We sell motion components from a catalogue to builders of gantries, palletisers and machine-tending cells. They keep asking us for a heavier belt-driven linear axis, sold bare, to which they add their own motor and gearbox.

1. Volume is 200 a year. It is a mid-priced product: cost matters, but not at the expense of the ratings.
2. Stroke 600 mm. The whole axis is at most 1,300 mm long, 100 mm wide and 280 mm high, and weighs at most 27 kg.
3. The carriage bears 2,370 N downward or sideways (240 kg at rest), or 500 N m in pitch or yaw.
4. Drive force is 2,600 N. It must accelerate a 70 kg payload at 30 m/s², reach 3.5 m/s, and return to a position within 0.15 mm.
5. Bridging supports 800 mm apart, it sags at most 0.1 mm under the full downward load.
6. It bolts to machines with T-nuts for 10 mm slots, at 40 mm pitch, from either side or below.
7. The gearbox fits either side of either end. Its adapter has an 80 mm spigot, 2 mm long, and four M8 screws on a 78 mm square. Its shaft carries a locking bush of 40 mm outside diameter. Customers mostly use 3,000 rpm motors with 3:1 gearboxes, good for 110 N m at the output.
8. Existing tooling needs M8 threads in the carriage: two rows 74 mm apart, at 0, 40, 80, 90 and 120 mm each way from the middle, and four on a 45 mm square. A switch flag needs two M5 threads, 20 mm apart, in one side.
9. It works in dry indoor halls with ordinary dust, without coolant or chips, and is greased in place.
10. The belt is tensioned and changed on the machine with hand tools, with both ends of the axis left fitted.
11. The ends of travel cushion an overrun at 0.2 m/s with 70 kg aboard.

---

**What the loads ask**

Seventy kilograms of payload, with about 4 kg for carriage, belt and turning pulleys, needs 74 × 30 = 2,220 N, so the 2,600 N rating governs the drive. The case that sets the guide's length is 500 N m in pitch or yaw. A single runner block 51 mm long would see at least 500 / 0.051 = 9,800 N at its edges. Two blocks, 194 mm apart once the belt is tensioned, see 500 / 0.194 = 2,580 N each, against a rating of 18 kN. I use two flanged size 20 blocks on one rail.

**A tall beam under a narrow carriage**

The 100 mm width limit and the sag limit pull against each other. A 200 x 80 section lying flat is too wide, and with about 345 cm⁴ it also sags 2,370 × 800³ / (48 × 70,000 × 3.45 × 10⁶) = 0.105 mm in bending alone. An 80 x 80 section is weaker still. Standing on edge, the 200 x 80 section has about 2,000 cm⁴ and bends 0.02 mm.

The rail lies on the narrow top face. The height adds up from there: rail foot at 199.5 mm, block 30, clamp pad 11.5 and carriage roof 10, which makes 251 mm.

The beam is extruded in 6063-T6 to its own section, about 186 m a year. One die gives the slots, the core holes for the end screws and a duct for the belt's return strand. The strand could run loose in an open chamber, but then a new belt pushed through with the ends fitted could miss the far window.

**Choosing the pulley between speed and torque**

A 3:1 gearbox gives 1,000 rpm, so 3.5 m/s needs at least 210 mm a turn. At 110 N m, 2,600 N allows a pitch radius of at most 42 mm. An AT10 pulley with 22 teeth gives 220 mm a turn and a radius of 35.0 mm. That is 3.67 m/s, and 2,600 × 0.035 = 91 N m plus 0.6 N m of drag.

Eleven teeth mesh. At low speed a 32 mm belt carries 2,600 N on them, or 236 N a tooth. Sixteen teeth would mesh only eight and carry 1,890 N, and a 25 mm belt would carry 2,030 N.

The belt needs 2,600 N of pretension to keep its slack side tight. With the carriage nearest the drive, the short strand takes almost all the pull: 2,600 + 2,600 × 1,985 / 2,090 = 5,070 N. The steel cords are bought for 5,500 N.

**One bore for bearings and gearbox**

The gearbox's 80 mm spigot suggests the bearing. A 6010 is 50 x 80 x 16, so one straight 80 H7 bore holds both bearings and centres the gearbox on either side. Two circlips hold the outer rings and leave 2.5 mm for the spigot.

The strands load the pulley with 5,070 + 2,470 = 7,540 N, or 3,770 N a bearing against 22.9 kN. The locking bush goes under the teeth, where the pulley wall is 11.75 mm. Under a bearing the wall is only 5 mm, and the bush would spread the inner ring.

The pulley is 7075-T6, cut from toothed bar and turned. Steel guide washers, 74 mm across, keep the belt on. The heads are 6061-T6, milled from bar; 200 axes a year would not repay casting tools.

**Holding an end that hides its own screws**

Each 99 mm head is screwed to a 15 mm end plate from the plate's inner face. It then covers the plate from 152 mm upward, and with it the beam's upper core holes.

With only the two M8 screws at 20 mm height, a bumper push at 240 mm would load them with 240 / 20 = 12 times its force. So a steel pin in each upper core hole, 180 mm up, is drawn inward by an M10 cone-point screw from the beam's side, through a cross barrel. At 12 N m each pin pulls an estimated 4,900 N, or 206 MPa in its 5.5 mm neck. The off-centre push adds bending, so the pin is alloy steel and the torque stays low.

**Tensioning at the carriage**

Moving a head to tension the belt could move the customer's gearbox with it, since either end may carry one. I tension at the carriage instead. Each belt end lies with eleven teeth in a 7075-T6 clamp that sits on a runner block, and block and clamp slide together under slots in the carriage. Two M6 set screws in each carriage end push them inward, level with the cords. They also carry the belt's pull, 5,070 / 2 = 2,535 N each, so the drive does not rely on friction. Two turns of each screw take up the 4 mm or so that pretension needs; 28 mm is available.

The carriage stands on four solid pads of each clamp, so the payload does not pass through the belt. Eight M6 screws with hardened washers lock carriage, clamps and blocks together. At 8 N m they press the carriage's slot ledges with about 230 MPa. That is close to what 6061-T6 bears, and thread friction can shift the screws' pull by more than that margin. So the carriage is milled from 7075-T6, which yields at about 460 MPa: half as much pull again brings 1.5 x 230 = 345 MPa.

Side load one way bears on a skirt against the blocks' reference faces. The other way, friction holds: four screws of about 6,700 N at 0.15 give 4,000 N a block, against 2,580 N in yaw. The back skirt stands 0.3 mm clear, to allow for scatter in block width.

**Bought parts and wiring**

Rail, blocks, belt, bearings, circlips, bumpers, dowels and screws are bought. There are no cables. Limit switches and a drag chain fix to the side slots, and the flag threads are in the carriage's side.

**Assembly and service**

The rail goes on first, then the blocks and barrels. Each end is built on the bench, pushed onto the beam, and drawn up by its lower screws and cone screws. The toothed clamps go on the blocks. The belt is pushed in at an upper window, round both pulleys and through the duct; funnels on the covered windows catch its end. Clamp plates and carriage follow.

Tension is set at mid stroke with a straight key, the front skirt is pushed against the blocks, and the eight screws are drawn to 8 N m. A needle nozzle reaches the grease nipples between rail and belt.

**Check against the brief**

1. Volume: the processes suit 200 a year. Cost: not costed yet; the die, machining and bought parts must be priced before release.
2. Stroke 600 mm, size 1,158 x 90 x 251 mm, mass 23.7 kg: met as drawn. The model still has the size 20 guide, the 32 mm belt and the parts that suit them; none of the design changes asked for below is in it yet. The larger guide and wider belt asked for below must stay within the size limits and the 27 − 23.7 = 3.3 kg left, which is still to be checked.
3. Downward load: met, 1,185 N a block when centred. Pitch and yaw: met, 2,580 N a block. Sideways: missed at the mounting face. There the force acts about 41 mm above the ball tracks and brings 97 N m of roll, while I allow the guide 82 N m, which is 2,000 N at that height. Before release the guide must be larger, and sized for the roll at its new mounting face, since taller blocks lengthen that arm. They also lift the belt, so the duct and the upper pins must move as the beam's seat, clamps and carriage change, and the block screws must clear the tooling's threads.
4. Force: met at low speed, with no margin on the belt teeth. Teeth bear less as speed rises, so full force near 3.5 m/s is missed. The belt and pulleys must be wider, sized by the belt maker's tooth load at 1,000 rpm; heads, duct and clamps grow with them. Full force at speed is then to be tested before release, and so is the clamps' hold, now at 5,070 / 11 = 461 N a tooth. Acceleration: 2,220 N needed in level travel, met at low speed but missed near 3.5 m/s, where AT10 teeth lose more than the 1 − 2,220 / 2,600 = 15% to spare. The payload's centre may stand 0.2 m above the carriage, which brings 2,100 × 0.2145 = 450 N m of pitch. Speed: met, 3.67 m/s with the usual drive. Repeatability: to be tested. At full pull and far stroke the belt gives about 0.9 mm, so the carriage must settle before it is accurate.
5. Sag: met, 0.02 mm in bending, with a little shear to add.
6. T-nut slots: met, with 10.4 mm mouths at 40 mm pitch on both sides and below. The end plates close the slots, and only the lowest back slot has a nut window; elsewhere nuts go in before the ends or must swivel in.
7. Gearbox: met on all four faces, 91.6 N m of the 110 available. The buyer must limit the drive to 91.6 N m, since 110 would pull the belt with about 3,100 N.
8. Tooling and flag threads: met, with 18 M8 in rows 74 mm apart at the places asked for, four on a 45 mm square, and two M5 20 mm apart.
9. Environment and greasing: met for dry halls, with wipers on the blocks, sealed bearings, and 13 mm between rail and belt teeth for the nozzle. There is no cover over the rail, so chips would need one.
10. Belt service: met in layout, threading to be tested. A tool plate that covers the slots must come off for tensioning, and the carriage itself for a new belt.
11. Overrun: to be tested; 74 kg at 0.2 m/s brings 1.5 J to two bumpers. They cannot stop a full-speed crash of about 450 J, so the machine needs limit switches.

design.py (build123d, millimetres) builds the pieces and their assembly, and ends with product, the parts list, where each made piece names the folder of its shop programs. Its other words: bodies: what moves as one, the first standing still; joins: how the copies of a body hold; joints: a tree, each at 0 in the pose drawn; stops: copies that meet at the end of a range; couples: gears, screws, belts and cables; order: each copy with the way it comes from, and how far; show: about six seconds of the product at work; stands: false if it is held, hung or bolted down; mounted: what a wall, door or bench holds; in_place: wound, tied or threaded where it sits; carries: the load of its use; yearly: how many are made in a year; spec: the ratings, loads, sizes and flows of such a product; tools: tool points with their payload. Part 1 of 2:

FILE: design.py
"""Belt-driven linear axis: one size 20 ball rail and an open AT10 belt on a 200 x 80 slotted beam, sold without motor."""
import math

from build123d import *


# The module
STROKE = 600
HEIGHT = 251
WIDTH = 80  # of beam, end plates and heads
CARRIAGE_L = 300
BUMPER_L = 15
BEAM_L = STROKE + CARRIAGE_L + 2 * BUMPER_L
CARRIAGE_X = -STROKE / 2
LEAD = 0.5  # lead-in chamfer of bores and shaft ends
EDGE, CORNER_R = 0.3, 0.5  # break on milled edges, and on an outline's corners

# Threads and their holes, by size
PITCH = {3: 0.5, 4: 0.7, 5: 0.8, 6: 1, 8: 1.25, 10: 1.5}
TAP_DRILL = {4: 3.3, 5: 4.2, 6: 5, 8: 6.8, 10: 8.5}
CLEARANCE = {3: 3.4, 4: 4.5, 5: 5.5, 6: 6.6, 8: 9}
COUNTERBORE = {3: 6, 6: 11, 8: 15}
SOCKET_HEAD = {3: (5.5, 2.5), 5: (8.5, 4), 6: (10, 5), 8: (13, 6)}  # ISO 4762: head diameter, key
DRILL_ANGLE = 140

# Beam
BEAM_H = 200
BEAM_R = 1.5
GRID = 40  # pitch of slots and core holes
SLOT_MOUTH, SLOT_LIP, SLOT_W, SLOT_FLOOR, SLOT_DEEP, SLOT_R = 10.4, 4.2, 20, 13, 11.3, 0.8  # for slot 10 T-nuts
SLOT_STEP_W, SLOT_STEP, SLOT_STEP_R = 12.4, 1, 0.4  # the rebate in each slot's mouth
NUT_WINDOW_L, NUT_WINDOW_W, NUT_WINDOW_R, NUT_WINDOW_DEEP = 28, 19.5, 5, 5.5  # lets T-nuts into the lowest slot of the back
SKIN, SLOT_WALL, LAND, WEB = 3, 2.8, 9, 4  # walls of the chambers
CORNER_BOSS_R, BOSS_R = 7, 10.2  # round the core holes
DUCT_W, DUCT_H, DUCT_R = 39, 8.4, 4  # leads the belt's return strand from one end plate's window to the other's
CORNER_VOID, CORNER_VOID_IN = 4.6, 5.2  # diameter, and distance from the faces
CORE_Y = GRID / 2
CORE_Z = [GRID / 2 + GRID * k for k in range(BEAM_H // GRID)]
SEAT_W, SEAT_DEEP = 20.1, 0.5  # the rail's seat
FOOT_SCREW_L, FOOT_THREAD, FOOT_SINK = 25, 22, 8.5  # M8 into the lowest core holes

# Cross-barrel connectors in the top core holes
BARREL_X = 28  # from the beam's end
BARREL_HOLE, BARREL_D = 15, 14.9
BARREL_SEAT, BARREL_L, BARREL_THREAD = 29.5, 32.5, 18  # depth of its hole, its length and its thread
BARREL_SHOULDER = BARREL_SEAT - 0.5  # it stops on the hole's floor a little too deep, and the pin's nose draws the cross hole into line
BARREL_FLAT_PLAY = 0.3  # a flat beyond the shoulder lies over the duct's roof and clocks the cross hole within 3 degrees
ANCHOR_HOLE, ANCHOR_D, ANCHOR_HOLE_L = 10, 9.9, 44
ANCHOR_L, ANCHOR_NOSE = 40, 1.5  # length inside the beam
ANCHOR_HEAD_D, ANCHOR_HEAD_H = 13, 4.5
ANCHOR_SINK_D, ANCHOR_SINK = 13.5, 5
NECK_D, NECK_W = 5.5, 3.5  # the cone screw can draw the pin 0.85 further before its tip meets the neck
CONE_SCREW_L, CONE_TIP, CONE_OFF = 16, 2.5, 3.6  # ISO 4027 M10: length, flat at the tip, tip from the pin's axis
NECK_X = BARREL_X + CONE_TIP / 2 - (CONE_OFF - NECK_D / 2)  # where the flank that the cone bears on begins

# End plate and head
PLATE_T = 15
HEAD = 99
HEAD_R = 10
AXIS_Z = HEIGHT - HEAD / 2
AXIS_X = BEAM_L / 2 + PLATE_T + HEAD / 2
BORE = 80  # H7: bearing seats, and the gearbox's centring
CENTRING = 2.5
FLANGE_SQUARE, FLANGE_THREAD, FLANGE_DRILL = 78, 16, 19  # 4 x M8 for the gearbox
WINDOW_W, WINDOW_H, WINDOW_R, WINDOW_OFF = 38, 8, 3.9, 34  # in the end plate; from the pulley's axis
FUNNEL = 2  # on the windows' covered mouths: it catches the belt's end as it comes out of the head or the duct
DUCT_Z = AXIS_Z - WINDOW_OFF
BARREL_FLAT = CORE_Z[-1] - (DUCT_Z + DUCT_H / 2 + SLOT_WALL) - BARREL_FLAT_PLAY  # from the barrel's axis
PASSAGE_W, PASSAGE_H, PASSAGE_R, PASSAGE_OFF, PASSAGE_DEEP = 37, 10, 4.9, 33, 37.5  # in the head
HEAD_SCREWS = [(side * y, z) for y, z in ((22.5, 18), (31, -29.5)) for side in (-1, 1)]  # from the pulley's axis
HEAD_SCREW_L, HEAD_SINK, HEAD_THREAD, HEAD_DRILL = 16, 7, 9.5, 11.1  # M6
DOWEL_D, DOWEL_L, DOWEL_OFF, DOWEL_IN = 6, 16, 21, 9  # ISO 8734
DOWEL_PRESS, DOWEL_PRESS_DEEP = 5.98, 10  # reamed, in the head
DOWEL_SLIP, DOWEL_SLIP_DEEP = 6.02, 8  # reamed, in the end plate
BUMPER_D, BUMPER_Y, BUMPER_Z = 20, 29, 240
BUMPER_STUD, BUMPER_DISC_D, BUMPER_DISC_T = 10, 18, 2

# Belt, AT10
BELT_W, BELT_PITCH = 32, 10
BELT_BACK, TOOTH_H, TOOTH_TIP, TOOTH_ANGLE = 2, 2.5, 5, 25
BELT_TEETH = 231
BELT_PULL = 2600
CORD_LOAD = 5500  # N allowed on the cords, which break at four times that; pretension and full pull together make 5070 at most

# Pulley and what it runs in
TEETH = 22
PITCH_R = TEETH * BELT_PITCH / (2 * math.pi)
PULLEY_D, PULLEY_W = 68.2, 33.4
PULLEY_GAP, PULLEY_GAP_DEEP, PULLEY_ROOT_R, PULLEY_TIP_R = 5.3, 2.35, 0.5, 1.2  # AT10 groove: width at its floor, depth and radii
PULLEY_FLOOR = PULLEY_D / 2 - PULLEY_GAP_DEEP  # the belt's teeth bear here, and its lands stay clear of the pulley's tips
HUB_BORE = 40  # H7, straight through; the gearbox shaft's locking bush goes under the teeth, between the bearings
BEARING_BORE, BEARING_W, INNER_RING_D = 50, 16, 60  # 6010-2RS C3
OUTER_RING_D, BALL_D, BALLS, SEAL_T, SEAL_IN = 71, 8.7, 14, 1.5, 0.4
JOURNAL_D, JOURNAL_R = 50.02, 0.5  # m6, fine turned: the rings turn under load on a hollow aluminium hub
CIRCLIP_T, CIRCLIP_B, CIRCLIP_LUG, CIRCLIP_HOLE, CIRCLIP_GAP = 2.5, 7, 8.5, 3, 24  # DIN 472, 80 x 2.5
GROOVE_D, GROOVE_W = 83.5, 2.65  # DIN 472
CIRCLIP_TURN = 38  # its gap, from straight down toward +x
HUB_L = WIDTH - 2 * (CENTRING + GROOVE_W)
WASHER_T = (HUB_L - PULLEY_W) / 2 - BEARING_W
WASHER_D, WASHER_BORE, WASHER_BOSS_D, WASHER_RIM, WASHER_FLARE = 74, 50.1, 59, 1.6, 0.5
BELT_GAP = 4 * AXIS_X + (TEETH - BELT_TEETH) * BELT_PITCH  # 28 between the ends of the unstretched belt; 2600 N of pretension take 4 of it
BELT_LAND_R = PULLEY_FLOOR + TOOTH_H
BELT_LAND_Z = AXIS_Z + BELT_LAND_R

# Size 20 ball rail with two flanged runner blocks
RAIL_L = BEAM_L - 2
RAIL_W, RAIL_H, RAIL_WAIST = 20, 20.5, 14.6
RAIL_PITCH, RAIL_HOLE, RAIL_SINK_D, RAIL_SINK, RAIL_SCREW_L = 60, 6, 9.5, 8.5, 20
RAIL_HOLES = int(RAIL_L // RAIL_PITCH) + 1
RAIL_Z = BEAM_H - SEAT_DEEP
BLOCK_H, BLOCK_GAP, BLOCK_W, BLOCK_FOOT_W, BLOCK_FLANGE, BLOCK_L, BLOCK_PLAY = 30, 4.6, 63, 42, 13, 51, 0.05
BLOCK_HOLES_X, BLOCK_HOLES_Y, BLOCK_THREAD, BLOCK_SCOOP = 40, 53, 7.2, 9
CAP_L, CAP_W, CAP_H = 12, 42, 29.3
CAP_SCREW_Y, CAP_SCREW_Z, CAP_SCREW_L, CAP_SINK, CAP_THREAD = 15.5, 17, 14, 3.2, 7  # M3
NIPPLE_Z, NIPPLE_THREAD, NIPPLE_PORT = 25, 6.5, 7.5  # DIN 3405 A, M6: a needle nozzle reaches it between rail and belt
BLOCK_X = 99  # from the carriage's middle
BLOCK_TOP = RAIL_Z + BLOCK_H

# Carriage
CARRIAGE_W, CARRIAGE_T, CARRIAGE_CHAMFER = 90, 24, 2.5
FURROW_W, FURROW_DEEP = 19, 2  # the centre groove
LOAD_X, LOAD_Y, LOAD_THREAD = [-120, -90, -80, -40, 0, 40, 80, 90, 120], 37, 20  # 18 x M8
MIDDLE_SQUARE = 45  # 4 x M8, as deep as the others
FLAG_PITCH, FLAG_DOWN, FLAG_THREAD = 20, 15, 15  # 2 x M5
TRAVEL, SLACK = 15, 1  # of the eight slots, and what is left of it outward, for a belt that comes short
LOCK_X = [BLOCK_X - BLOCK_HOLES_X / 2, BLOCK_X + BLOCK_HOLES_X / 2]
LOCK_SLOTS = [x + SLACK - TRAVEL / 2 for x in LOCK_X]
LOCK_HOLE, LOCK_SINK_W, LOCK_SINK = 6.4, 11.2, 6
LOCK_SCREW_L, LOCK_HEAD_H = 25, 4  # DIN 6912 M6
LOCK_WASHER_D, LOCK_WASHER_T = 11, 1.6  # hardened; it spreads the screw's load over the slot's ledges
SKIRT_DEEP, SKIRT_ROOM = 3, 0.3  # the runner blocks' reference faces lie on the front skirt, and the back skirt stands clear of them
SKIRT_W, SKIRT_Y = BLOCK_W + SKIRT_ROOM, SKIRT_ROOM / 2
CHANNEL_W, CHANNEL_DOWN = 34, 12  # the belt's way through the ends
RELIEF_L, RELIEF_R, RELIEF_DOWN = 264, 6.5, 6  # in the channel's roof, for the backs of the clamp plates
POCKET_DOWN = 10  # to the roof of the two pockets, which bears on the clamps' pads

# Belt clamps: each sits on a runner block and slides with it; x is measured from the carriage's middle
CLAMP_TEETH, CLAMP_W, CLAMP_R = 11, 62.4, 3.5
CLAMP_L = CLAMP_TEETH * BELT_PITCH
CLAMP_X = BELT_GAP / 2  # the belt ends flush with the clamp
CLAMP_T = BELT_LAND_Z - BLOCK_TOP
CLAMP_GROOVE_W, CLAMP_GROOVE_L, CLAMP_GROOVE_DEEP = 5.1, 37, 2.6  # at the floor, for AT10 teeth
CLAMP_GROOVES = [CLAMP_X + BELT_PITCH * (k + 0.5) for k in range(CLAMP_TEETH + 1)]  # the last is open to the clamp's end, and clears the next tooth
LUG_L, LUG_H, LUG_PLAY = 2.9, 3.5, 0.1  # four lugs locate it on the runner block, before and behind the flange and beside the caps
SEAT_X = [BLOCK_X - BLOCK_L / 2 - LUG_PLAY, BLOCK_X + BLOCK_L / 2 + LUG_PLAY]
CLAMP_END = SEAT_X[1] + LUG_L
PAD_L, PAD_Y = 17, 20.5  # a solid pad round each carriage screw carries the load past belt and clamp plate
PAD_H = HEIGHT - POCKET_DOWN - BLOCK_TOP
TONGUE_W, TONGUE_END = 33.4, CLAMP_GROOVES[3]  # the inner teeth slide between the carriage's middle threads
YOKE_END, YOKE_H = 60.5, 12.5  # it hangs below the runner block's top
ARCH_W, ARCH_H = 24, 5  # over the rail
COVER_T, COVER_BACK_W, PINCH = 8.5, 33, 0.1  # the plate squeezes the belt by PINCH, which just fills the grooves, before its ears seat
EAR_X, EAR_L, EAR_SPAN, EAR_T = [BLOCK_X - BLOCK_HOLES_X, BLOCK_X], 22, 55, 4.8  # between the pads
COVER_SCREW_X = [x + side * BELT_PITCH / 2 for x in EAR_X for side in (-1, 1)]  # between two grooves each
COVER_SCREW_Y, COVER_SCREW_L = 21.5, 10  # M4
COVER_HEAD_D, COVER_SINK_D, COVER_THREAD, COVER_DRILL = 8.96, 9.2, 8.5, 10  # ISO 10642
POCKET_X = [30.5, CLAMP_END + SLACK + 0.5]  # the walls of a clamp's pocket in the carriage

# Two set screws in each end of the carriage push its clamp inward, level with the belt's cords, and pass the belt's pull to the carriage
TENSION_Y, TENSION_L = 24, 22  # M6, behind the bumpers
TENSION_DOWN = HEIGHT - AXIS_Z - PITCH_R

SIDES = (-1, 1)
UP = (Align.CENTER, Align.CENTER, Align.MIN)
DOWN = (Align.CENTER, Align.CENTER, Align.MAX)


def facing(x, y, z, normal):
    """The place of a hole's mouth or a screw's seat; its z points out of the metal."""
    return Plane(origin=(x, y, z), z_dir=normal).location


def drilled(d, depth, thread=0, thread_depth=0, mouth=0):
    """What a drill takes out of a blind hole, point included, with the thread at its major diameter or a chamfered mouth."""
    point = d / 2 / math.tan(math.radians(DRILL_ANGLE / 2))
    top = [(thread / 2, 0), (thread / 2, -thread_depth), (d / 2, -thread_depth)] if thread else [(d / 2 + mouth, 0), (d / 2, -mouth)] if mouth else [(d / 2, 0)]
    with BuildPart(mode=Mode.PRIVATE) as hole:
        with BuildSketch(Plane.XZ):
            Polygon((0, 0), *top, (d / 2, -depth), (0, -depth - point), align=None)
        revolve(axis=Axis.Z)
    return hole.part


def lead_in(w, h, r, size=LEAD):
    """What the chamfer mill takes off the rim of a rounded rectangle that opens on z = 0."""
    with BuildPart(mode=Mode.PRIVATE) as rim:
        with BuildSketch(Plane.XY.offset(-size)):
            RectangleRounded(w, h, r)
        extrude(amount=size, taper=-45)
    return rim.part


def t_slot(wall=0):
    """A slot with its mouth on y = 0, open toward +y; with wall, the metal round it."""
    slope = (SLOT_W - SLOT_FLOOR) / 2
    half = [(SLOT_STEP_W / 2, 0), (SLOT_STEP_W / 2, -SLOT_STEP), (SLOT_MOUTH / 2, -SLOT_STEP), (SLOT_MOUTH / 2, -SLOT_LIP),
            (SLOT_W / 2, -SLOT_LIP), (SLOT_W / 2, slope - SLOT_DEEP), (SLOT_FLOOR / 2, -SLOT_DEEP)]
    if wall:
        half = [(SLOT_W / 2, 0), *half[-2:]]
    with BuildSketch(mode=Mode.PRIVATE) as slot:
        Polygon(*[(-x, y) for x, y in half], *half[::-1], align=None)
        if wall:
            offset(amount=wall, kind=Kind.INTERSECTION)
        else:
            fillet([v for v in slot.vertices() if v.Y < -2 * SLOT_STEP], SLOT_R)
            fillet([v for v in slot.vertices() if abs(v.Y + SLOT_STEP) < 1e-6], SLOT_STEP_R)
    return slot.sketch


def beam_section():
    slots = [Location((side * WIDTH / 2, z), -side * 90) for side in SIDES for z in CORE_Z]
    slots += [Location((side * CORE_Y, z), turn) for side in SIDES for z, turn in ((0, 180), (BEAM_H, 0))]
    slot, slot_wall = t_slot(), t_slot(SLOT_WALL)
    with BuildSketch(mode=Mode.PRIVATE) as chambers:
        with Locations((0, BEAM_H / 2)):
            Rectangle(WIDTH - 2 * SKIN, BEAM_H - 2 * LAND)
        with Locations(*slots):
            add(slot_wall, mode=Mode.SUBTRACT)
        with Locations(*[(side * CORE_Y, z) for side in SIDES for z in (CORE_Z[0], CORE_Z[-1])]):
            Circle(CORNER_BOSS_R, mode=Mode.SUBTRACT)
        with Locations((0, DUCT_Z)):
            Rectangle(DUCT_W + 2 * SLOT_WALL, DUCT_H + 2 * SLOT_WALL, mode=Mode.SUBTRACT)
        with Locations(*[(0, z) for z in CORE_Z[1:-1]]):
            Rectangle(GRID, WEB, mode=Mode.SUBTRACT)
            with GridLocations(GRID, 1, 2, 1):
                Circle(BOSS_R, mode=Mode.SUBTRACT)
    with BuildSketch(mode=Mode.PRIVATE) as section:
        with Locations((0, BEAM_H / 2)):
            RectangleRounded(WIDTH, BEAM_H, BEAM_R)
        with Locations(*slots):
            add(slot, mode=Mode.SUBTRACT)
        mouths = [v for v in section.vertices() if abs(v.X) < WIDTH / 2 - 2 * BEAM_R or 2 * BEAM_R < v.Y < BEAM_H - 2 * BEAM_R]
        fillet([v for v in mouths if min(WIDTH / 2 - abs(v.X), v.Y, BEAM_H - v.Y) < 1e-6], SLOT_STEP_R)
        for chamber in chambers.faces().sort_by(SortBy.AREA)[-5:]:
            add(chamber.fillet_2d(SLOT_R, chamber.vertices()), mode=Mode.SUBTRACT)
        with Locations((0, DUCT_Z)):
            RectangleRounded(DUCT_W, DUCT_H, DUCT_R, mode=Mode.SUBTRACT)
        with Locations((0, BEAM_H / 2)):
            with GridLocations(GRID, GRID, 2, len(CORE_Z)):
                Circle(TAP_DRILL[8] / 2, mode=Mode.SUBTRACT)
            with GridLocations(WIDTH - 2 * CORNER_VOID_IN, BEAM_H - 2 * CORNER_VOID_IN, 2, 2):
                Circle(CORNER_VOID / 2, mode=Mode.SUBTRACT)
    return section.sketch


def make_beam():
    section, anchor_hole = beam_section(), drilled(ANCHOR_HOLE, ANCHOR_HOLE_L, mouth=LEAD)
    with BuildPart() as beam:
        with BuildSketch(Plane.YZ.offset(-BEAM_L / 2)):
            add(section)
        extrude(amount=BEAM_L)
        with Locations((0, 0, RAIL_Z)):  # the rail's seat and threads
            Box(BEAM_L, SEAT_W, SEAT_DEEP, align=UP, mode=Mode.SUBTRACT)
            with GridLocations(RAIL_PITCH, 1, RAIL_HOLES, 1):
                Hole(5 / 2, LAND)
        corners = [(end, side) for end in SIDES for side in SIDES]
        with Locations(*[facing(end * BEAM_L / 2, side * CORE_Y, CORE_Z[0], (end, 0, 0)) for end, side in corners]):
            Hole(8 / 2, FOOT_THREAD)
        with Locations(*[facing(end * BEAM_L / 2, side * CORE_Y, CORE_Z[-1], (end, 0, 0)) for end, side in corners]):
            add(anchor_hole, mode=Mode.SUBTRACT)
        with Locations(*[Plane((end * (BEAM_L / 2 - BARREL_X), side * WIDTH / 2, CORE_Z[-1]), (1, 0, 0), (0, side, 0)) for end, side in corners]):
            CounterSinkHole(BARREL_HOLE / 2, BARREL_HOLE / 2 + EDGE, BARREL_SEAT, 90)
        with BuildSketch(Plane.XZ.offset(-WIDTH / 2)):
            with Locations((0, CORE_Z[0])):
                RectangleRounded(NUT_WINDOW_L, NUT_WINDOW_W, NUT_WINDOW_R)
        extrude(amount=NUT_WINDOW_DEEP, mode=Mode.SUBTRACT)
    return beam.part


def make_end_plate():
    """Its inner face, which lies against the beam, is on x = 0; the head sits on x = -PLATE_T."""
    dowel_hole = drilled(DOWEL_SLIP, DOWEL_SLIP_DEEP, mouth=LEAD)
    window_rim, funnel = lead_in(WINDOW_W, WINDOW_H, WINDOW_R), lead_in(WINDOW_W, WINDOW_H, WINDOW_R, FUNNEL)
    inner, outer = (1, 0, 0), (-1, 0, 0)
    with BuildPart() as plate:
        Box(PLATE_T, WIDTH, HEIGHT, align=(Align.MAX, Align.CENTER, Align.MIN))
        fillet(plate.edges().filter_by(Axis.X), CORNER_R)
        chamfer([edge for face in plate.faces().filter_by(Axis.X) for edge in face.edges()], EDGE)
        with BuildSketch(Plane.YZ):  # the two strands of the belt
            with Locations(*[(0, AXIS_Z + side * WINDOW_OFF) for side in SIDES]):
                RectangleRounded(WINDOW_W, WINDOW_H, WINDOW_R)
        extrude(amount=-PLATE_T, mode=Mode.SUBTRACT)
        mouths = [Plane((x, 0, AXIS_Z + side * WINDOW_OFF), (0, 1, 0), normal) for x, normal in ((-PLATE_T, outer), (0, inner)) for side in SIDES]
        with Locations(*mouths[:-1]):
            add(funnel, mode=Mode.SUBTRACT)
        with Locations(mouths[-1]):
            add(window_rim, mode=Mode.SUBTRACT)
        with Locations(*[facing(0, y, AXIS_Z + z, inner) for y, z in HEAD_SCREWS]):
            CounterBoreHole(CLEARANCE[6] / 2, COUNTERBORE[6] / 2, HEAD_SINK)
        with Locations(*[facing(0, side * BUMPER_Y, BUMPER_Z, inner) for side in SIDES]):
            Hole(6 / 2)
        with Locations(*[facing(-PLATE_T, side * CORE_Y, CORE_Z[0], outer) for side in SIDES]):
            CounterBoreHole(CLEARANCE[8] / 2, COUNTERBORE[8] / 2, FOOT_SINK)
        with Locations(*[facing(-PLATE_T, side * CORE_Y, CORE_Z[-1], outer) for side in SIDES]):
            CounterBoreHole(ANCHOR_HOLE / 2, ANCHOR_SINK_D / 2, ANCHOR_SINK)
            CounterSinkHole(ANCHOR_HOLE / 2, ANCHOR_SINK_D / 2 + LEAD, counter_sink_angle=90)
        with Locations(*[facing(-PLATE_T, 0, AXIS_Z + side * DOWEL_OFF, outer) for side in SIDES]):
            add(dowel_hole, mode=Mode.SUBTRACT)
    return plate.part


def make_head():
    """The pulley's axis is y; the face toward +x lies on the end plate."""
    flange_hole = drilled(TAP_DRILL[8], FLANGE_DRILL, 8, FLANGE_THREAD)
    screw_hole = drilled(TAP_DRILL[6], HEAD_DRILL, 6, HEAD_THREAD)
    dowel_hole, passage_rim = drilled(DOWEL_PRESS, DOWEL_PRESS_DEEP, mouth=LEAD), lead_in(PASSAGE_W, PASSAGE_H, PASSAGE_R)
    with BuildPart() as head:
        Box(HEAD, WIDTH, HEAD)
        fillet(head.edges().filter_by(Axis.Y).group_by(Axis.X)[0], HEAD_R)
        chamfer([edge for face in head.faces().filter_by(Axis.Y) for edge in face.edges()], EDGE)
        with BuildSketch(Plane.XY):  # one bore for both bearings, with the circlips' grooves
            half = [(BORE / 2 + LEAD, WIDTH / 2), (BORE / 2, WIDTH / 2 - LEAD), (BORE / 2, WIDTH / 2 - CENTRING),
                    (GROOVE_D / 2, WIDTH / 2 - CENTRING), (GROOVE_D / 2, HUB_L / 2), (BORE / 2, HUB_L / 2)]
            Polygon((0, WIDTH / 2), (0, -WIDTH / 2), *[(r, -y) for r, y in half], *half[::-1], align=None)
        revolve(axis=Axis.Y, mode=Mode.SUBTRACT)
        with BuildSketch(Plane.YZ.offset(HEAD / 2)):  # the belt's ways in and out
            with GridLocations(1, 2 * PASSAGE_OFF, 1, 2):
                RectangleRounded(PASSAGE_W, PASSAGE_H, PASSAGE_R)
        extrude(amount=-PASSAGE_DEEP, mode=Mode.SUBTRACT)
        with Locations(Plane.XZ.offset(WIDTH / 2), Plane.ZX.offset(WIDTH / 2)):  # gearbox flange, on either side
            with GridLocations(FLANGE_SQUARE, FLANGE_SQUARE, 2, 2):
                add(flange_hole, mode=Mode.SUBTRACT)
        with Locations(Plane.YZ.offset(HEAD / 2)):
            with Locations(*HEAD_SCREWS):
                add(screw_hole, mode=Mode.SUBTRACT)
            with GridLocations(1, 2 * DOWEL_OFF, 1, 2):
                add(dowel_hole, mode=Mode.SUBTRACT)
            with GridLocations(1, 2 * PASSAGE_OFF, 1, 2):
                add(passage_rim, mode=Mode.SUBTRACT)
    return head.part


def pulley_section():
    """AT10 toothed bar; the middle of a groove lies on +x."""
    flare = 2 * PULLEY_GAP_DEEP * math.tan(math.radians(TOOTH_ANGLE))
    half = [(PULLEY_FLOOR, PULLEY_GAP / 2), (PULLEY_FLOOR + 2 * PULLEY_GAP_DEEP, PULLEY_GAP / 2 + flare)]
    with BuildSketch(mode=Mode.PRIVATE) as section:
        Circle(PULLEY_D / 2)
        with PolarLocations(0, TEETH):
            Polygon(*[(x, -y) for x, y in half], *half[::-1], align=None, mode=Mode.SUBTRACT)
        fillet(section.vertices().group_by(lambda v: round(math.hypot(v.X, v.Y), 2))[0], PULLEY_ROOT_R)
        fillet(section.vertices().group_by(lambda v: round(math.hypot(v.X, v.Y), 2))[-1], PULLEY_TIP_R)
    return section.sketch


def make_pulley():
    """Its axis is z."""
    section = pulley_section()
    with BuildPart() as pulley:
        with BuildSketch():
            add(section)
            Circle(HUB_BORE / 2, mode=Mode.SUBTRACT)
        extrude(amount=PULLEY_W / 2, both=True)
        with BuildSketch(Plane.XZ) as outline:  # hub and journals
            with Locations((HUB_BORE / 2, 0)):
                Rectangle((JOURNAL_D - HUB_BORE) / 2, HUB_L, align=(Align.MIN, Align.CENTER))
                chamfer(outline.vertices(), LEAD)
                Rectangle((INNER_RING_D - HUB_BORE) / 2, PULLEY_W, align=(Align.MIN, Align.CENTER))
            fillet([v for v in outline.vertices() if abs(v.X - JOURNAL_D / 2) + abs(abs(v.Y) - PULLEY_W / 2) < 1e-6], JOURNAL_R)
        revolve(axis=Axis.Z)
    return pulley.part


def make_guide_washer():
    """It lies on the pulley's shoulder at z = 0; its boss bears on the bearing's inner ring only."""
    with BuildPart() as washer:
        with BuildSketch(Plane.XZ):
            Polygon((WASHER_BORE / 2, LEAD), (WASHER_BORE / 2 + LEAD, 0), (PULLEY_D / 2, 0), (WASHER_D / 2, WASHER_FLARE), (WASHER_D / 2, WASHER_RIM),
                    (WASHER_BOSS_D / 2, WASHER_RIM), (WASHER_BOSS_D / 2, WASHER_T), (WASHER_BORE / 2, WASHER_T), align=None)
        revolve(axis=Axis.Z)
    return washer.part


def make_anchor_pin():
    """Its axis is z, with z = 0 on the beam's end."""
    r, neck, flank, seat = ANCHOR_D / 2, NECK_D / 2, (ANCHOR_D - NECK_D) / 2, ANCHOR_SINK - PLATE_T
    with BuildPart() as pin:
        with BuildSketch(Plane.XZ):
            Polygon((0, seat - ANCHOR_HEAD_H), (ANCHOR_HEAD_D / 2, seat - ANCHOR_HEAD_H), (ANCHOR_HEAD_D / 2, seat), (r, seat),
                    (r, NECK_X - NECK_W - flank), (neck, NECK_X - NECK_W), (neck, NECK_X), (r, NECK_X + flank),
                    (r, ANCHOR_L - ANCHOR_NOSE), (r - ANCHOR_NOSE, ANCHOR_L), (0, ANCHOR_L), align=None)
        revolve(axis=Axis.Z)
    return pin.part


def make_anchor_barrel():
    """Its outer face, flush with the beam's side, is on z = 0; the pin passes along x, and the flat looks toward -y."""
    with BuildPart() as barrel:
        Cylinder(BARREL_D / 2, BARREL_L, align=DOWN)
        chamfer(barrel.edges().filter_by(GeomType.CIRCLE), LEAD)
        CounterBoreHole(TAP_DRILL[10] / 2, 10 / 2, BARREL_THREAD)
        with Locations(facing(0, 0, CORE_Y - WIDTH / 2, (1, 0, 0))):
            Cylinder(ANCHOR_HOLE / 2, 2 * BARREL_D, mode=Mode.SUBTRACT)
        with Locations((0, -BARREL_FLAT, -BARREL_SHOULDER)):
            Box(BARREL_D, BARREL_D, BARREL_L, align=(Align.CENTER, Align.MAX, Align.MAX), mode=Mode.SUBTRACT)
    return barrel.part


def make_carriage():
    """Its top face is on z = 0."""
    slots = [(end * x, side * BLOCK_HOLES_Y / 2) for end in SIDES for x in LOCK_SLOTS for side in SIDES]
    with BuildPart() as carriage:
        Box(CARRIAGE_L, CARRIAGE_W, CARRIAGE_T, align=DOWN)
        fillet(carriage.edges().filter_by(Axis.Z), CORNER_R)
        chamfer([edge for face in carriage.faces().filter_by(Axis.Z) for edge in face.edges()], EDGE)
        with BuildSketch(Plane.YZ):  # long chamfers, centre groove, skirts and the belt's channel
            with GridLocations(CARRIAGE_W, 1, 2, 1):
                RegularPolygon(CARRIAGE_CHAMFER, 4)
            Polygon((-FURROW_W / 2, 0), (FURROW_DEEP - FURROW_W / 2, -FURROW_DEEP), (FURROW_W / 2 - FURROW_DEEP, -FURROW_DEEP), (FURROW_W / 2, 0), align=None)
            with Locations((SKIRT_Y, -CARRIAGE_T)):
                Rectangle(SKIRT_W, SKIRT_DEEP, align=(Align.CENTER, Align.MIN))
                Trapezoid(SKIRT_W + 2 * LEAD, LEAD, 45, align=(Align.CENTER, Align.MIN))
            with Locations((0, -CARRIAGE_T)):
                Rectangle(CHANNEL_W, CARRIAGE_T - CHANNEL_DOWN, align=(Align.CENTER, Align.MIN))
        extrude(amount=CARRIAGE_L / 2, both=True, mode=Mode.SUBTRACT)
        with BuildSketch(Plane.XY.offset(-POCKET_DOWN)):
            with GridLocations(sum(POCKET_X), 1, 2, 1):
                RectangleRounded(POCKET_X[1] - POCKET_X[0], BLOCK_W, CLAMP_R)
        extrude(amount=-CARRIAGE_T, mode=Mode.SUBTRACT)
        with BuildSketch(Plane.XY.offset(-RELIEF_DOWN)):
            RectangleRounded(RELIEF_L, CHANNEL_W, RELIEF_R)
        extrude(amount=-CARRIAGE_T, mode=Mode.SUBTRACT)
        for width, depth in ((LOCK_SINK_W, LOCK_SINK), (LOCK_HOLE, POCKET_DOWN)):
            with BuildSketch():
                with Locations(*slots):
                    SlotCenterToCenter(TRAVEL, width)
            extrude(amount=-depth, mode=Mode.SUBTRACT)
        with Locations(*[(x, side * LOAD_Y) for x in LOAD_X for side in SIDES]):
            CounterBoreHole(TAP_DRILL[8] / 2, 8 / 2, LOAD_THREAD)
        with GridLocations(MIDDLE_SQUARE, MIDDLE_SQUARE, 2, 2):
            CounterBoreHole(TAP_DRILL[8] / 2, 8 / 2, LOAD_THREAD)
        with Locations(*[facing(end * FLAG_PITCH / 2, -CARRIAGE_W / 2, -FLAG_DOWN, (0, -1, 0)) for end in SIDES]):
            CounterBoreHole(TAP_DRILL[5] / 2, 5 / 2, FLAG_THREAD, CARRIAGE_W / 2)
        with Locations(*[facing(end * CARRIAGE_L / 2, side * TENSION_Y, -TENSION_DOWN, (end, 0, 0)) for end in SIDES for side in SIDES]):
            Hole(6 / 2, CARRIAGE_L / 2 - POCKET_X[1])
    return carriage.part


def make_toothed_clamp():
    """It lies on the runner block at z = 0, and the carriage on its four pads; the tension screws bear on its outer end."""
    thread_hole = drilled(TAP_DRILL[4], COVER_DRILL, 4, COVER_THREAD)
    near, far = SEAT_X
    with BuildPart() as clamp:
        with BuildSketch(Plane.XY.offset(-YOKE_H)):
            with Locations(((CLAMP_X + CLAMP_END) / 2, 0)):
                RectangleRounded(CLAMP_END - CLAMP_X, CLAMP_W, CLAMP_R)
        extrude(amount=YOKE_H + PAD_H)
        with BuildSketch(Plane.XY.offset(CLAMP_T)):  # down to the belt's bed, round the pads
            with Locations((CLAMP_X, 0)):
                Rectangle(CLAMP_END - CLAMP_X, CLAMP_W, align=(Align.MIN, Align.CENTER))
            with Locations(*[(x, side * (PAD_Y + CLAMP_W / 2)) for x in LOCK_X for side in SIDES]):
                Rectangle(PAD_L, CLAMP_W, mode=Mode.SUBTRACT)
        extrude(amount=PAD_H, mode=Mode.SUBTRACT)
        with BuildSketch():  # beside the tongue
            with Locations(*[(TONGUE_END, side * (TONGUE_W + CLAMP_W) / 2) for side in SIDES]):
                RectangleRounded(TONGUE_END, CLAMP_W, CLAMP_R, align=(Align.MAX, Align.CENTER))
        extrude(amount=CLAMP_T, mode=Mode.SUBTRACT)
        with BuildSketch(Plane.XZ):  # the seat for the runner block, between the lugs
            Polygon((YOKE_END, -YOKE_H), (CLAMP_END, -YOKE_H), (CLAMP_END, -LUG_H), (far + LEAD, -LUG_H), (far, LEAD - LUG_H), (far, 0),
                    (near, 0), (near, LEAD - LUG_H), (near - LEAD, -LUG_H), (near - LUG_L, -LUG_H), (near - LUG_L, 0), (YOKE_END, 0), align=None)
        extrude(amount=CLAMP_W, both=True, mode=Mode.SUBTRACT)
        with Locations((YOKE_END, 0, 0)):
            Box(CLAMP_L, CAP_W + 2 * LUG_PLAY, LUG_H, align=(Align.MIN, Align.CENTER, Align.MAX), mode=Mode.SUBTRACT)
        with Locations((CLAMP_X, 0, -YOKE_H)):
            Box(YOKE_END - CLAMP_X, ARCH_W, ARCH_H, align=(Align.MIN, Align.CENTER, Align.MIN), mode=Mode.SUBTRACT)
        with BuildSketch(Plane.XY.offset(CLAMP_T - CLAMP_GROOVE_DEEP)):
            SlotOverall(CLAMP_GROOVE_L, CLAMP_GROOVE_W, rotation=90)
        groove = extrude(amount=CLAMP_GROOVE_DEEP, taper=-TOOTH_ANGLE, mode=Mode.PRIVATE)
        with Locations(*[(x, 0) for x in CLAMP_GROOVES]):
            add(groove, mode=Mode.SUBTRACT)
        with Locations(*[(x, side * COVER_SCREW_Y, CLAMP_T) for x in COVER_SCREW_X for side in SIDES]):
            add(thread_hole, mode=Mode.SUBTRACT)
        with Locations(*[(x, side * BLOCK_HOLES_Y / 2, PAD_H) for x in LOCK_X for side in SIDES]):
            CounterSinkHole(LOCK_HOLE / 2, LOCK_HOLE / 2 + EDGE, counter_sink_angle=90)
    return clamp.part


def make_clamp_plate():
    """Its four ears lie on the toothed clamp at z = 0, and its back on the belt. It touches neither the pads nor the carriage."""
    with BuildPart() as plate:
        with BuildSketch() as outline:
            with Locations((CLAMP_X + CLAMP_L / 2, 0)):
                Rectangle(CLAMP_L, COVER_BACK_W)
            with Locations(*[(x, 0) for x in EAR_X]):
                Rectangle(EAR_L, EAR_SPAN)
            fillet([v for v in outline.vertices() if CLAMP_X + 1 < v.X < CLAMP_X + CLAMP_L - 1], CLAMP_R)
        extrude(amount=COVER_T)
        with BuildSketch(Plane.YZ.offset(CLAMP_X)):  # the belt's channel, and the rebates over the ears
            Rectangle(COVER_BACK_W, BELT_BACK - PINCH, align=(Align.CENTER, Align.MIN))
            with Locations(*[(side * (COVER_BACK_W + EAR_SPAN) / 2, EAR_T) for side in SIDES]):
                Rectangle(EAR_SPAN, COVER_T, align=(Align.CENTER, Align.MIN))
        extrude(amount=CLAMP_L, mode=Mode.SUBTRACT)
        with Locations(*[(x, side * COVER_SCREW_Y, EAR_T) for x in COVER_SCREW_X for side in SIDES]):
            CounterSinkHole(CLEARANCE[4] / 2, COVER_SINK_D / 2, counter_sink_angle=90)
    return plate.part


# Bought pieces

NEAR_RUN = AXIS_X + CARRIAGE_X - BELT_GAP / 2  # belt from its first end to the top of the drive pulley
HALF_WRAP = TEETH * BELT_PITCH / 2


def on_belt(s, r):
    """The point s along the belt's pitch line from its first end, in the layer that has radius r on the pulleys."""
    for run, x, way in ((NEAR_RUN, -AXIS_X, -1), (2 * AXIS_X, AXIS_X, 1)):
        if s <= run:
            return x + way * (s - run), -way * r
        s -= run
        if s <= HALF_WRAP:
            return x + way * r * math.sin(s / PITCH_R), -way * r * math.cos(s / PITCH_R)
        s -= HALF_WRAP
    return AXIS_X - s, r


def make_belt():
    """The pulleys' axes lie on z = 0; both ends lie under the carriage."""
    land, back, length = BELT_LAND_R, BELT_LAND_R + BELT_BACK, BELT_TEETH * BELT_PITCH
    foot = TOOTH_TIP / 2 + TOOTH_H * math.tan(math.radians(TOOTH_ANGLE))
    tooth = [(-foot, land), (-TOOTH_TIP / 2, land - TOOTH_H), (TOOTH_TIP / 2, land - TOOTH_H), (foot, land)]
    teeth = [on_belt((k + 0.5) * BELT_PITCH + u, r) for k in range(BELT_TEETH) for u, r in tooth]
    with BuildPart() as belt:
        with BuildSketch(Plane.XZ.offset(-BELT_W / 2)):
            with BuildLine():
                Polyline((-AXIS_X, back), on_belt(0, back), on_belt(0, land), *teeth, on_belt(length, land), on_belt(length, back), (AXIS_X, back))
                ThreePointArc((AXIS_X, back), (AXIS_X + back, 0), (AXIS_X, -back))
                Line((AXIS_X, -back), (-AXIS_X, -back))
                ThreePointArc((-AXIS_X, -back), (-AXIS_X - back, 0), (-AXIS_X, back))
            make_face()
        extrude(amount=BELT_W)
    return belt.part


def rail_bar(length, play=0):
    """The rail's section, grown by the play; its four ball tracks are drawn flat"""
    w, waist, h = RAIL_W / 2 + play, RAIL_WAIST / 2 + play, RAIL_H
    half = [(w, 0), (w, 0.3 * h), (waist, 0.43 * h), (waist, 0.6 * h), (w, 0.73 * h), (w, 0.92 * h + play), (w - 0.08 * h, h + play)]
    with BuildPart(mode=Mode.PRIVATE) as bar:
        with BuildSketch(Plane.YZ):
            Polygon(*half, *[(-y, z) for y, z in half[::-1]], align=None)
        extrude(amount=length / 2, both=True)
    return bar.part


def make_rail():
    bar = rail_bar(RAIL_L)
    with BuildPart() as rail:
        add(bar)
        with Locations((0, 0, RAIL_H)):
            with GridLocations(RAIL_PITCH, 1, RAIL_HOLES, 1):
                CounterBoreHole(RAIL_HOLE / 2, RAIL_SINK_D / 2, RAIL_SINK)
    return rail.part


def make_runner_block():
    """The rail's foot is on z = 0."""
    way = rail_bar(BLOCK_L, BLOCK_PLAY)
    half = [(BLOCK_FOOT_W / 2, BLOCK_GAP), (BLOCK_W / 2, BLOCK_H - BLOCK_FLANGE), (BLOCK_W / 2, BLOCK_H)]
    with BuildPart() as block:
        with BuildSketch(Plane.YZ):
            Polygon(*half, *[(-y, z) for y, z in half[::-1]], align=None)
        extrude(amount=BLOCK_L / 2, both=True)
        chamfer(block.edges().filter_by(Axis.X).group_by(Axis.Z)[-1], LEAD)
        add(way, mode=Mode.SUBTRACT)
        with BuildSketch():  # scoops under the flange's holes
            with GridLocations(BLOCK_HOLES_X, BLOCK_HOLES_Y + BLOCK_SCOOP, 2, 2):
                SlotCenterToCenter(BLOCK_SCOOP, BLOCK_SCOOP, rotation=90)
        extrude(amount=BLOCK_H - BLOCK_THREAD, mode=Mode.SUBTRACT)
        with GridLocations(BLOCK_HOLES_X, BLOCK_HOLES_Y, 2, 2):
            Hole(6 / 2)
        with Locations(*[facing(end * BLOCK_L / 2, side * CAP_SCREW_Y, CAP_SCREW_Z, (end, 0, 0)) for end in SIDES for side in SIDES]):
            Hole(3 / 2, CAP_THREAD)
    return block.part


def make_block_cap(port):
    """Ball return and wiper, from x = 0 outward; the outer one has the port for a grease nipple."""
    way = rail_bar(2 * CAP_L, BLOCK_PLAY)
    with BuildPart() as cap:
        with Locations((0, 0, BLOCK_GAP)):
            Box(CAP_L, CAP_W, CAP_H - BLOCK_GAP, align=(Align.MIN, Align.CENTER, Align.MIN))
        chamfer(cap.edges().filter_by(Axis.X), 2)
        add(way, mode=Mode.SUBTRACT)
        with Locations(*[facing(CAP_L, side * CAP_SCREW_Y, CAP_SCREW_Z, (1, 0, 0)) for side in SIDES]):
            CounterBoreHole(CLEARANCE[3] / 2, COUNTERBORE[3] / 2, CAP_SINK)
        if port:
            with Locations(facing(CAP_L, 0, NIPPLE_Z, (1, 0, 0))):
                CounterBoreHole(1.5, 6 / 2, NIPPLE_PORT)
    return cap.part


def make_grease_nipple():
    with BuildPart() as nipple:
        with BuildSketch():
            RegularPolygon(7 / 2, 6, major_radius=False, rotation=30)
        extrude(amount=3)
        Cylinder(6 / 2, NIPPLE_THREAD, align=DOWN)
        chamfer(nipple.edges().sort_by(Axis.Z)[0], 0.6)
        with Locations((0, 0, 3)):
            CounterSinkHole(1, 2.5, counter_sink_angle=90)  # the funnel
    return nipple.part


BALL_CIRCLE = (BEARING_BORE + BORE) / 2


def bearing_ring(bore, outside):
    with BuildPart() as ring:
        with BuildSketch(Plane.XZ) as section:
            with Locations(((bore + outside) / 4, BEARING_W / 2)):
                Rectangle((outside - bore) / 2, BEARING_W)
            chamfer([v for v in section.vertices() if abs(2 * v.X - BALL_CIRCLE) > BALL_D], 0.6)
            with Locations((BALL_CIRCLE / 2, BEARING_W / 2)):
                Circle(BALL_D / 2 + 0.03, mode=Mode.SUBTRACT)
        revolve(axis=Axis.Z)
    return ring.part


def make_inner_ring():
    return bearing_ring(BEARING_BORE, INNER_RING_D)


def make_outer_ring():
    return bearing_ring(OUTER_RING_D, BORE)


def make_bearing_balls():
    with BuildPart() as balls:
        with Locations((0, 0, BEARING_W / 2)):
            Cylinder(BALL_CIRCLE / 2 + 1.5, 2)  # the cage
            Cylinder(BALL_CIRCLE / 2 - 1.5, 2, mode=Mode.SUBTRACT)
            with PolarLocations(BALL_CIRCLE / 2, BALLS):
                Sphere(BALL_D / 2)
    return balls.part


def make_bearing_seal():
    with BuildPart() as seal:
        with BuildSketch():
            Circle(OUTER_RING_D / 2)
            Circle(INNER_RING_D / 2 + 0.05, mode=Mode.SUBTRACT)
        extrude(amount=SEAL_T)
    return seal.part


def make_circlip():
    """Sprung into its groove, from z = 0 up, with its gap at -y."""
    outer = GROOVE_D / 2
    reach, across = outer - CIRCLIP_LUG + CIRCLIP_HOLE, CIRCLIP_GAP / 2 + CIRCLIP_HOLE
    turn = math.asin(across / reach)
    with BuildPart() as ring:
        with BuildSketch():
            Circle(outer + CIRCLIP_B)
            with Locations((0, -0.2 * CIRCLIP_B)):  # off centre: the ring thins toward its lugs
                Circle(outer - 0.8 * CIRCLIP_B, mode=Mode.SUBTRACT)
            with PolarLocations(reach, 2, start_angle=-90 - math.degrees(turn), angular_range=4 * math.degrees(turn)):
                with Locations((CIRCLIP_HOLE, 0)):
                    RectangleRounded(4 * CIRCLIP_HOLE, 2.4 * CIRCLIP_HOLE, CIRCLIP_HOLE / 2)
                Circle(CIRCLIP_HOLE / 2, mode=Mode.SUBTRACT)  # for the pliers
            Circle(outer, mode=Mode.INTERSECT)
            Polygon((0, 0), (-CIRCLIP_GAP, -2 * reach), (CIRCLIP_GAP, -2 * reach), align=None, mode=Mode.SUBTRACT)
        extrude(amount=CIRCLIP_T)
    return ring.part


def make_bumper():
    with BuildPart() as rubber:
        Cylinder(BUMPER_D / 2, BUMPER_L, align=UP)
        fillet(rubber.edges().sort_by(Axis.Z)[-1], LEAD)
        Cylinder(BUMPER_DISC_D / 2, BUMPER_DISC_T, align=UP, mode=Mode.SUBTRACT)
    return rubber.part


def make_bumper_stud():
    with BuildPart() as stud:
        Cylinder(6 / 2, BUMPER_STUD, align=DOWN)
        chamfer(stud.edges().sort_by(Axis.Z)[0], 0.6)
        Cylinder(BUMPER_DISC_D / 2, BUMPER_DISC_T, align=UP)
    return stud.part


def make_dowel():
    with BuildPart() as pin:
        Cylinder(DOWEL_D / 2, DOWEL_L, align=UP)
        chamfer(pin.edges().filter_by(GeomType.CIRCLE), LEAD)
    return pin.part


def hexagon(across_flats, z, height):
    with BuildPart(mode=Mode.PRIVATE) as prism:
        with BuildSketch(Plane.XY.offset(z)):
            RegularPolygon(across_flats / 2, 6, major_radius=False)
        extrude(amount=height)
    return prism.part


def make_socket_screw(d, length, low_head=None):
    head, key = SOCKET_HEAD[d]
    height = low_head or d
    socket = hexagon(key, height, -0.55 * d)
    with BuildPart() as screw:
        Cylinder(d / 2, length, align=DOWN)
        Cylinder(head / 2, height, align=UP)
        chamfer(screw.edges().sort_by(Axis.Z)[0], 0.6)
        chamfer(screw.edges().sort_by(Axis.Z)[-1], head / 20)
        add(socket, mode=Mode.SUBTRACT)
    return screw.part


def make_carriage_washer():
    """Captive under the screw's head, which lies on z = 0."""
    with BuildPart() as washer:
        Cylinder(LOCK_WASHER_D / 2, LOCK_WASHER_T, align=DOWN)
        Hole(6 / 2)
    return washer.part


def make_tension_screw():
    socket = hexagon(3, 0, -3.5)
    with BuildPart() as screw:
        Cylinder(6 / 2, TENSION_L, align=DOWN)
        chamfer(screw.edges().sort_by(Axis.Z)[0], 0.6)
        add(socket, mode=Mode.SUBTRACT)
    return screw.part


def make_clamp_screw():
    socket = hexagon(2.5, 0, -1.8)
    with BuildPart() as screw:
        with BuildSketch(Plane.XZ):
            Polygon((0, 0), (0, -COVER_SCREW_L), (1.6, -COVER_SCREW_L), (2, 0.4 - COVER_SCREW_L), (2, 2 - COVER_HEAD_D / 2), (COVER_HEAD_D / 2, 0), align=None)
        revolve(axis=Axis.Z)
        add(socket, mode=Mode.SUBTRACT)
    return screw.part


def make_cone_screw():
    socket = hexagon(5, 0, -6)
    with BuildPart() as screw:
        Cylinder(10 / 2, CONE_SCREW_L, align=DOWN)
        chamfer(screw.edges().sort_by(Axis.Z)[0], (10 - CONE_TIP) / 2)
        chamfer(screw.edges().sort_by(Axis.Z)[-1], 0.8)
        add(socket, mode=Mode.SUBTRACT)
    return screw.part

if __name__ == "__main__":
    beam, end_plate, head, pulley, washer = make_beam(), make_end_plate(), make_head(), make_pulley(), make_guide_washer()
    pin, barrel, carriage, clamp, clamp_plate = make_anchor_pin(), make_anchor_barrel(), make_carriage(), make_toothed_clamp(), make_clamp_plate()
    belt, rail, block, nipple = make_belt(), make_rail(), make_runner_block(), make_grease_nipple()
    outer_cap, inner_cap, cap_screw = make_block_cap(True), make_block_cap(False), make_socket_screw(3, CAP_SCREW_L)
    inner_ring, outer_ring, balls, seal, circlip = make_inner_ring(), make_outer_ring(), make_bearing_balls(), make_bearing_seal(), make_circlip()
    bumper, stud, dowel, cone_screw = make_bumper(), make_bumper_stud(), make_dowel(), make_cone_screw()
    foot_screw, head_screw = make_socket_screw(8, FOOT_SCREW_L), make_socket_screw(6, HEAD_SCREW_L)
    rail_screw, lock_screw = make_socket_screw(5, RAIL_SCREW_L), make_socket_screw(6, LOCK_SCREW_L, LOCK_HEAD_H)
    tension_screw, lock_washer, clamp_screw = make_tension_screw(), make_carriage_washer(), make_clamp_screw()

    inward, outward = Rot(0, 90, 0), Rot(0, -90, 0)  # z along +x, or -x
    ends = [Rot(0, 0, turn) * Pos(-BEAM_L / 2, 0, 0) for turn in (0, 180)]  # drive end, idler end
    axes = [Pos(end * AXIS_X, 0, AXIS_Z) for end in SIDES]
    faces = [axis * Rot(turn, 0, 0) for axis in axes for turn in (90, -90)]  # z out of each side of each head
    bearings = [face * Pos(0, 0, HUB_L / 2 - BEARING_W) for face in faces]
    first_tooth = (BELT_PITCH / 2 - NEAR_RUN, BELT_PITCH / 2 - NEAR_RUN - HALF_WRAP - 2 * AXIS_X)  # past the point where the belt meets each pulley
    mesh = [-90 * end + math.degrees(s % BELT_PITCH / PITCH_R) for end, s in zip(SIDES, first_tooth)]
    barrels = [end * Plane((BARREL_X, side * WIDTH / 2, CORE_Z[-1]), (-side, 0, 0), (0, side, 0)).location for end in ends for side in SIDES]
    bumpers = [end * Pos(0, side * BUMPER_Y, BUMPER_Z) * inward for end in ends for side in SIDES]
    halves = [Pos(CARRIAGE_X, 0, 0) * Rot(0, 0, turn) for turn in (180, 0)]  # of the carriage, x outward
    blocks = [half * Pos(BLOCK_X, 0, RAIL_Z) for half in halves]
    locks = [half * Pos(x, side * BLOCK_HOLES_Y / 2, HEIGHT - LOCK_SINK + LOCK_WASHER_T) for half in halves for x in LOCK_X for side in SIDES]

    assembly = Compound(children=[
        Pos(0, 0, 0) * beam,  # Beam-1
        Pos(0, 0, RAIL_Z) * rail,  # Rail-1
        *[Pos((k - (RAIL_HOLES - 1) / 2) * RAIL_PITCH, 0, RAIL_Z + RAIL_H - RAIL_SINK) * rail_screw for k in range(RAIL_HOLES)],  # Rail screw
        *[end * end_plate for end in ends],  # End plate
        *[end * Pos(FOOT_SINK - PLATE_T, side * CORE_Y, CORE_Z[0]) * outward * foot_screw for end in ends for side in SIDES],  # Foot screw
        *[end * Pos(0, side * CORE_Y, CORE_Z[-1]) * inward * pin for end in ends for side in SIDES],  # Anchor pin
        *[place * barrel for place in barrels],  # Anchor barrel
        *[place * Pos(0, 0, CORE_Y - WIDTH / 2 + CONE_OFF + CONE_SCREW_L) * cone_screw for place in barrels],  # Cone screw
        *[end * Pos(-PLATE_T - HEAD / 2, 0, AXIS_Z) * head for end in ends],  # Head
        *[end * Pos(-PLATE_T - DOWEL_IN, 0, AXIS_Z + side * DOWEL_OFF) * inward * dowel for end in ends for side in SIDES],  # Dowel
        *[end * Pos(-HEAD_SINK, y, AXIS_Z + z) * inward * head_screw for end in ends for y, z in HEAD_SCREWS],  # Head screw
        *[place * bumper for place in bumpers],  # Bumper
        *[place * stud for place in bumpers],  # Bumper stud
        *[axis * Rot(90, 0, 0) * Rot(0, 0, turn) * pulley for axis, turn in zip(axes, mesh)],  # Pulley
        *[face * Pos(0, 0, PULLEY_W / 2) * washer for face in faces],  # Guide washer
        *[place * inner_ring for place in bearings],  # Bearing inner ring
        *[place * outer_ring for place in bearings],  # Bearing outer ring
        *[place * balls for place in bearings],  # Bearing balls
        *[place * Pos(0, 0, z) * seal for place in bearings for z in (SEAL_IN, BEARING_W - SEAL_IN - SEAL_T)],  # Bearing seal
        *[face * Pos(0, 0, HUB_L / 2) * Rot(0, 0, turn) * circlip for face, turn in zip(faces, 2 * [CIRCLIP_TURN, 180 - CIRCLIP_TURN])],  # Circlip
        Pos(0, 0, AXIS_Z) * belt,  # Belt-1
        *[place * block for place in blocks],  # Runner block
        *[place * Pos(BLOCK_L / 2, 0, 0) * outer_cap for place in blocks],  # Outer block cap
        *[place * Rot(0, 0, 180) * Pos(BLOCK_L / 2, 0, 0) * inner_cap for place in blocks],  # Inner block cap
        *[place * Rot(0, 0, turn) * Pos(BLOCK_L / 2 + CAP_L - CAP_SINK, side * CAP_SCREW_Y, CAP_SCREW_Z) * inward * cap_screw
          for place in blocks for turn in (0, 180) for side in SIDES],  # Block cap screw
        *[place * Pos(BLOCK_L / 2 + CAP_L, 0, NIPPLE_Z) * inward * nipple for place in blocks],  # Grease nipple
        *[half * Pos(0, 0, BLOCK_TOP) * clamp for half in halves],  # Toothed clamp
        *[half * Pos(0, 0, BELT_LAND_Z) * clamp_plate for half in halves],  # Clamp plate
        *[half * Pos(x, side * COVER_SCREW_Y, BELT_LAND_Z + EAR_T - (COVER_SINK_D - COVER_HEAD_D) / 2) * clamp_screw for half in halves for x in COVER_SCREW_X for side in SIDES],  # Clamp screw
        Pos(CARRIAGE_X, 0, HEIGHT) * carriage,  # Carriage-1
        *[half * Pos(CLAMP_END + TENSION_L, side * TENSION_Y, HEIGHT - TENSION_DOWN) * inward * tension_screw for half in halves for side in SIDES],  # Tension screw
        *[place * lock_screw for place in locks],  # Carriage screw
        *[place * lock_washer for place in locks],  # Carriage washer
    ])


def copies(name, *numbers):
    return [f"{name}-{n}" for n in numbers]


def thread(male, d, start, end):
    return {"male": male, "d": d, "pitch": PITCH[d], "from": start, "to": end}


def pulley_unit(n):
    """The pulley of end n with its washers and bearings."""
    steps = [{"put": [f"Pulley-{n}"]}]
    for k, side in zip((2 * n - 1, 2 * n), SIDES):
        bearing = [f"Bearing inner ring-{k}", f"Bearing outer ring-{k}", f"Bearing balls-{k}", *copies("Bearing seal", 2 * k - 1, 2 * k)]
        steps += [{"put": put, "from": [0, side, 0], "travel": 25} for put in ([f"Guide washer-{k}"], bearing)]
    return {"group": f"pulley unit {n}", "steps": steps}


def end_unit(n, out):
    """Head, pulley and end plate of end n, which lies toward out along x."""
    pair = (2 * n - 1, 2 * n)
    return [
        pulley_unit(n),
        {"group": f"plate unit {n}", "steps": [
            {"put": [f"End plate-{n}"]},
            {"put": copies("Anchor pin", *pair), "from": [out, 0, 0], "travel": 60}]},
        {"group": f"end unit {n}", "steps": [
            {"put": [f"Head-{n}"]},
            {"put": [f"Circlip-{pair[1]}"], "from": [0, 1, 0], "travel": 10},
            {"put": [f"@pulley unit {n}"], "from": [0, -1, 0], "travel": 90},
            {"put": [f"Circlip-{pair[0]}"], "from": [0, -1, 0], "travel": 10},
            {"put": copies("Dowel", *pair), "from": [-out, 0, 0], "travel": 15},
            {"put": [f"@plate unit {n}"], "from": [-out, 0, 0], "travel": 20},
            {"put": copies("Head screw", *range(4 * n - 3, 4 * n + 1)), "from": [-out, 0, 0], "travel": 30},
            *[{"put": [f"Bumper-{k}", f"Bumper stud-{k}"], "from": [-out, 0, 0], "travel": 15} for k in pair]]},
        {"put": [f"@end unit {n}"], "from": [out, 0, 0], "travel": 50},
        {"put": copies("Foot screw", *pair), "from": [out, 0, 0], "travel": 40},
    ]


ANODISED = "#8f8fa6 anodised aluminium"
GUIDE = f"profile rail 20 with two flanged runner blocks, {RAIL_L} long, 18 kN each"
BEARING = "deep groove ball bearing 6010-2RS C3, 50 x 80 x 16, 22.9 kN"
BUFFER = f"rubber buffer {BUMPER_D} x {BUMPER_L} with one stud M6 x {BUMPER_STUD}"
LOCK = f"low head socket screw DIN 6912 M6 x {LOCK_SCREW_L} with captive hardened washer {LOCK_WASHER_D} x {LOCK_WASHER_T}"
BLOCK_UNIT = ("Runner block", "Outer block cap", "Inner block cap")
PER_DEGREE = TEETH * BELT_PITCH / 360
GUIDE_LOAD, IDLE_TORQUE = 2370, 600

# The axis is sold bare: motor, gearbox, brake, encoder, limit switches and their cables belong to the machine that it goes into.
product = {
    "name": "Belt-driven linear axis 200 x 80, stroke 600",
    "yearly": 200,
    "pieces": {
        "Beam": {"folder": "beam", "material": "aluminium 6063-T6", "finish": "anodised aluminium"},
        "End plate": {"folder": "end_plate", "material": "aluminium 6061-T6", "finish": ANODISED},
        "Head": {"folder": "head", "material": "aluminium 6061-T6", "finish": ANODISED},
        "Carriage": {"folder": "carriage", "material": "aluminium 7075-T6", "finish": ANODISED},
        "Pulley": {"folder": "pulley", "material": "aluminium 7075-T6", "finish": "anodised aluminium"},
        "Guide washer": {"folder": "guide_washer", "material": "free-cutting steel 11SMnPb30", "finish": "zinc steel"},
        "Toothed clamp": {"folder": "toothed_clamp", "material": "aluminium 7075-T6", "finish": "aluminium"},
        "Clamp plate": {"folder": "clamp_plate", "material": "aluminium 7075-T6", "finish": "aluminium"},
        "Anchor pin": {"folder": "anchor_pin", "material": "alloy steel 42CrMo4", "finish": "zinc steel"},
        "Anchor barrel": {"folder": "anchor_barrel", "material": "free-cutting steel 11SMnPb30", "finish": "zinc steel"},
        "Belt": {"bought": f"timing belt AT10, {BELT_W} wide, open, {BELT_TEETH * BELT_PITCH} long, polyurethane with steel cords for {CORD_LOAD} N",
                 "material": "rubber", "finish": "#22375f rubber", "grams": 430},
        "Rail": {"bought": GUIDE, "material": "bearing steel", "finish": "ground steel", "grams": 2250},
        "Runner block": {"bought": GUIDE, "material": "bearing steel", "finish": "ground steel", "grams": 410,
                         "threads": [thread(False, 6, [x, y, BLOCK_H], [x, y, BLOCK_H - BLOCK_THREAD])
                                     for x in (-BLOCK_HOLES_X / 2, BLOCK_HOLES_X / 2) for y in (-BLOCK_HOLES_Y / 2, BLOCK_HOLES_Y / 2)]
                         + [thread(False, 3, [end * BLOCK_L / 2, y, CAP_SCREW_Z], [end * (BLOCK_L / 2 - CAP_THREAD), y, CAP_SCREW_Z])
                            for end in SIDES for y in (-CAP_SCREW_Y, CAP_SCREW_Y)]},
        "Block cap screw": {"bought": GUIDE, "material": "steel", "finish": "blackened steel", "grams": 1.2, "threads": [thread(True, 3, [0, 0, 0], [0, 0, -CAP_SCREW_L])]},
        "Inner block cap": {"bought": GUIDE, "material": "acetal (POM)", "finish": "black plastic", "grams": 14},
        "Outer block cap": {"bought": GUIDE, "material": "acetal (POM)", "finish": "black plastic", "grams": 14,
                            "threads": [thread(False, 6, [CAP_L, 0, NIPPLE_Z], [CAP_L - NIPPLE_PORT, 0, NIPPLE_Z])]},
        "Grease nipple": {"bought": "funnel grease nipple M6, DIN 3405 A, straight", "material": "zinc steel", "finish": "zinc steel", "grams": 2,
                          "threads": [thread(True, 6, [0, 0, -NIPPLE_THREAD], [0, 0, 0])]},
        "Bearing inner ring": {"bought": BEARING, "material": "bearing steel", "finish": "ground steel", "grams": 92},
        "Bearing outer ring": {"bought": BEARING, "material": "bearing steel", "finish": "ground steel", "grams": 118},
        "Bearing balls": {"bought": BEARING, "material": "bearing steel", "finish": "ground steel", "grams": 44},
        "Bearing seal": {"bought": BEARING, "material": "rubber NBR", "finish": "black rubber", "grams": 4},
        "Circlip": {"bought": "bore circlip DIN 472 80 x 2.5, groove 83.5 x 2.65", "material": "spring steel", "finish": "blackened spring steel", "grams": 24},
        "Bumper": {"bought": BUFFER, "material": "rubber NR", "finish": "black rubber", "grams": 5},
        "Bumper stud": {"bought": BUFFER, "material": "zinc steel", "finish": "zinc steel", "grams": 6,
                        "threads": [thread(True, 6, [0, 0, 0], [0, 0, -BUMPER_STUD])]},
        "Dowel": {"bought": "hardened dowel pin 6 m6 x 16, steel, ISO 8734", "material": "hardened steel, 60 HRC", "finish": "ground steel", "grams": 3.55},
        "Cone screw": {"bought": f"cone point set screw ISO 4027 M10 x {CONE_SCREW_L}", "material": "steel", "finish": "zinc steel", "grams": 7,
                       "threads": [thread(True, 10, [0, 0, 0], [0, 0, (10 - CONE_TIP) / 2 - CONE_SCREW_L])]},
        "Rail screw": {"bought": f"ISO4762 M5x{RAIL_SCREW_L}", "finish": "blackened steel"},
        "Foot screw": {"bought": f"ISO4762 M8x{FOOT_SCREW_L}", "finish": "zinc steel"},
        "Head screw": {"bought": f"ISO4762 M6x{HEAD_SCREW_L}", "finish": "zinc steel"},
        "Carriage screw": {"bought": LOCK, "material": "steel", "finish": "blackened steel", "grams": 6.6,
                           "threads": [thread(True, 6, [0, 0, -LOCK_WASHER_T], [0, 0, -LOCK_SCREW_L])]},
        "Carriage washer": {"bought": LOCK, "material": "hardened steel", "finish": "blackened steel", "grams": 0.8},
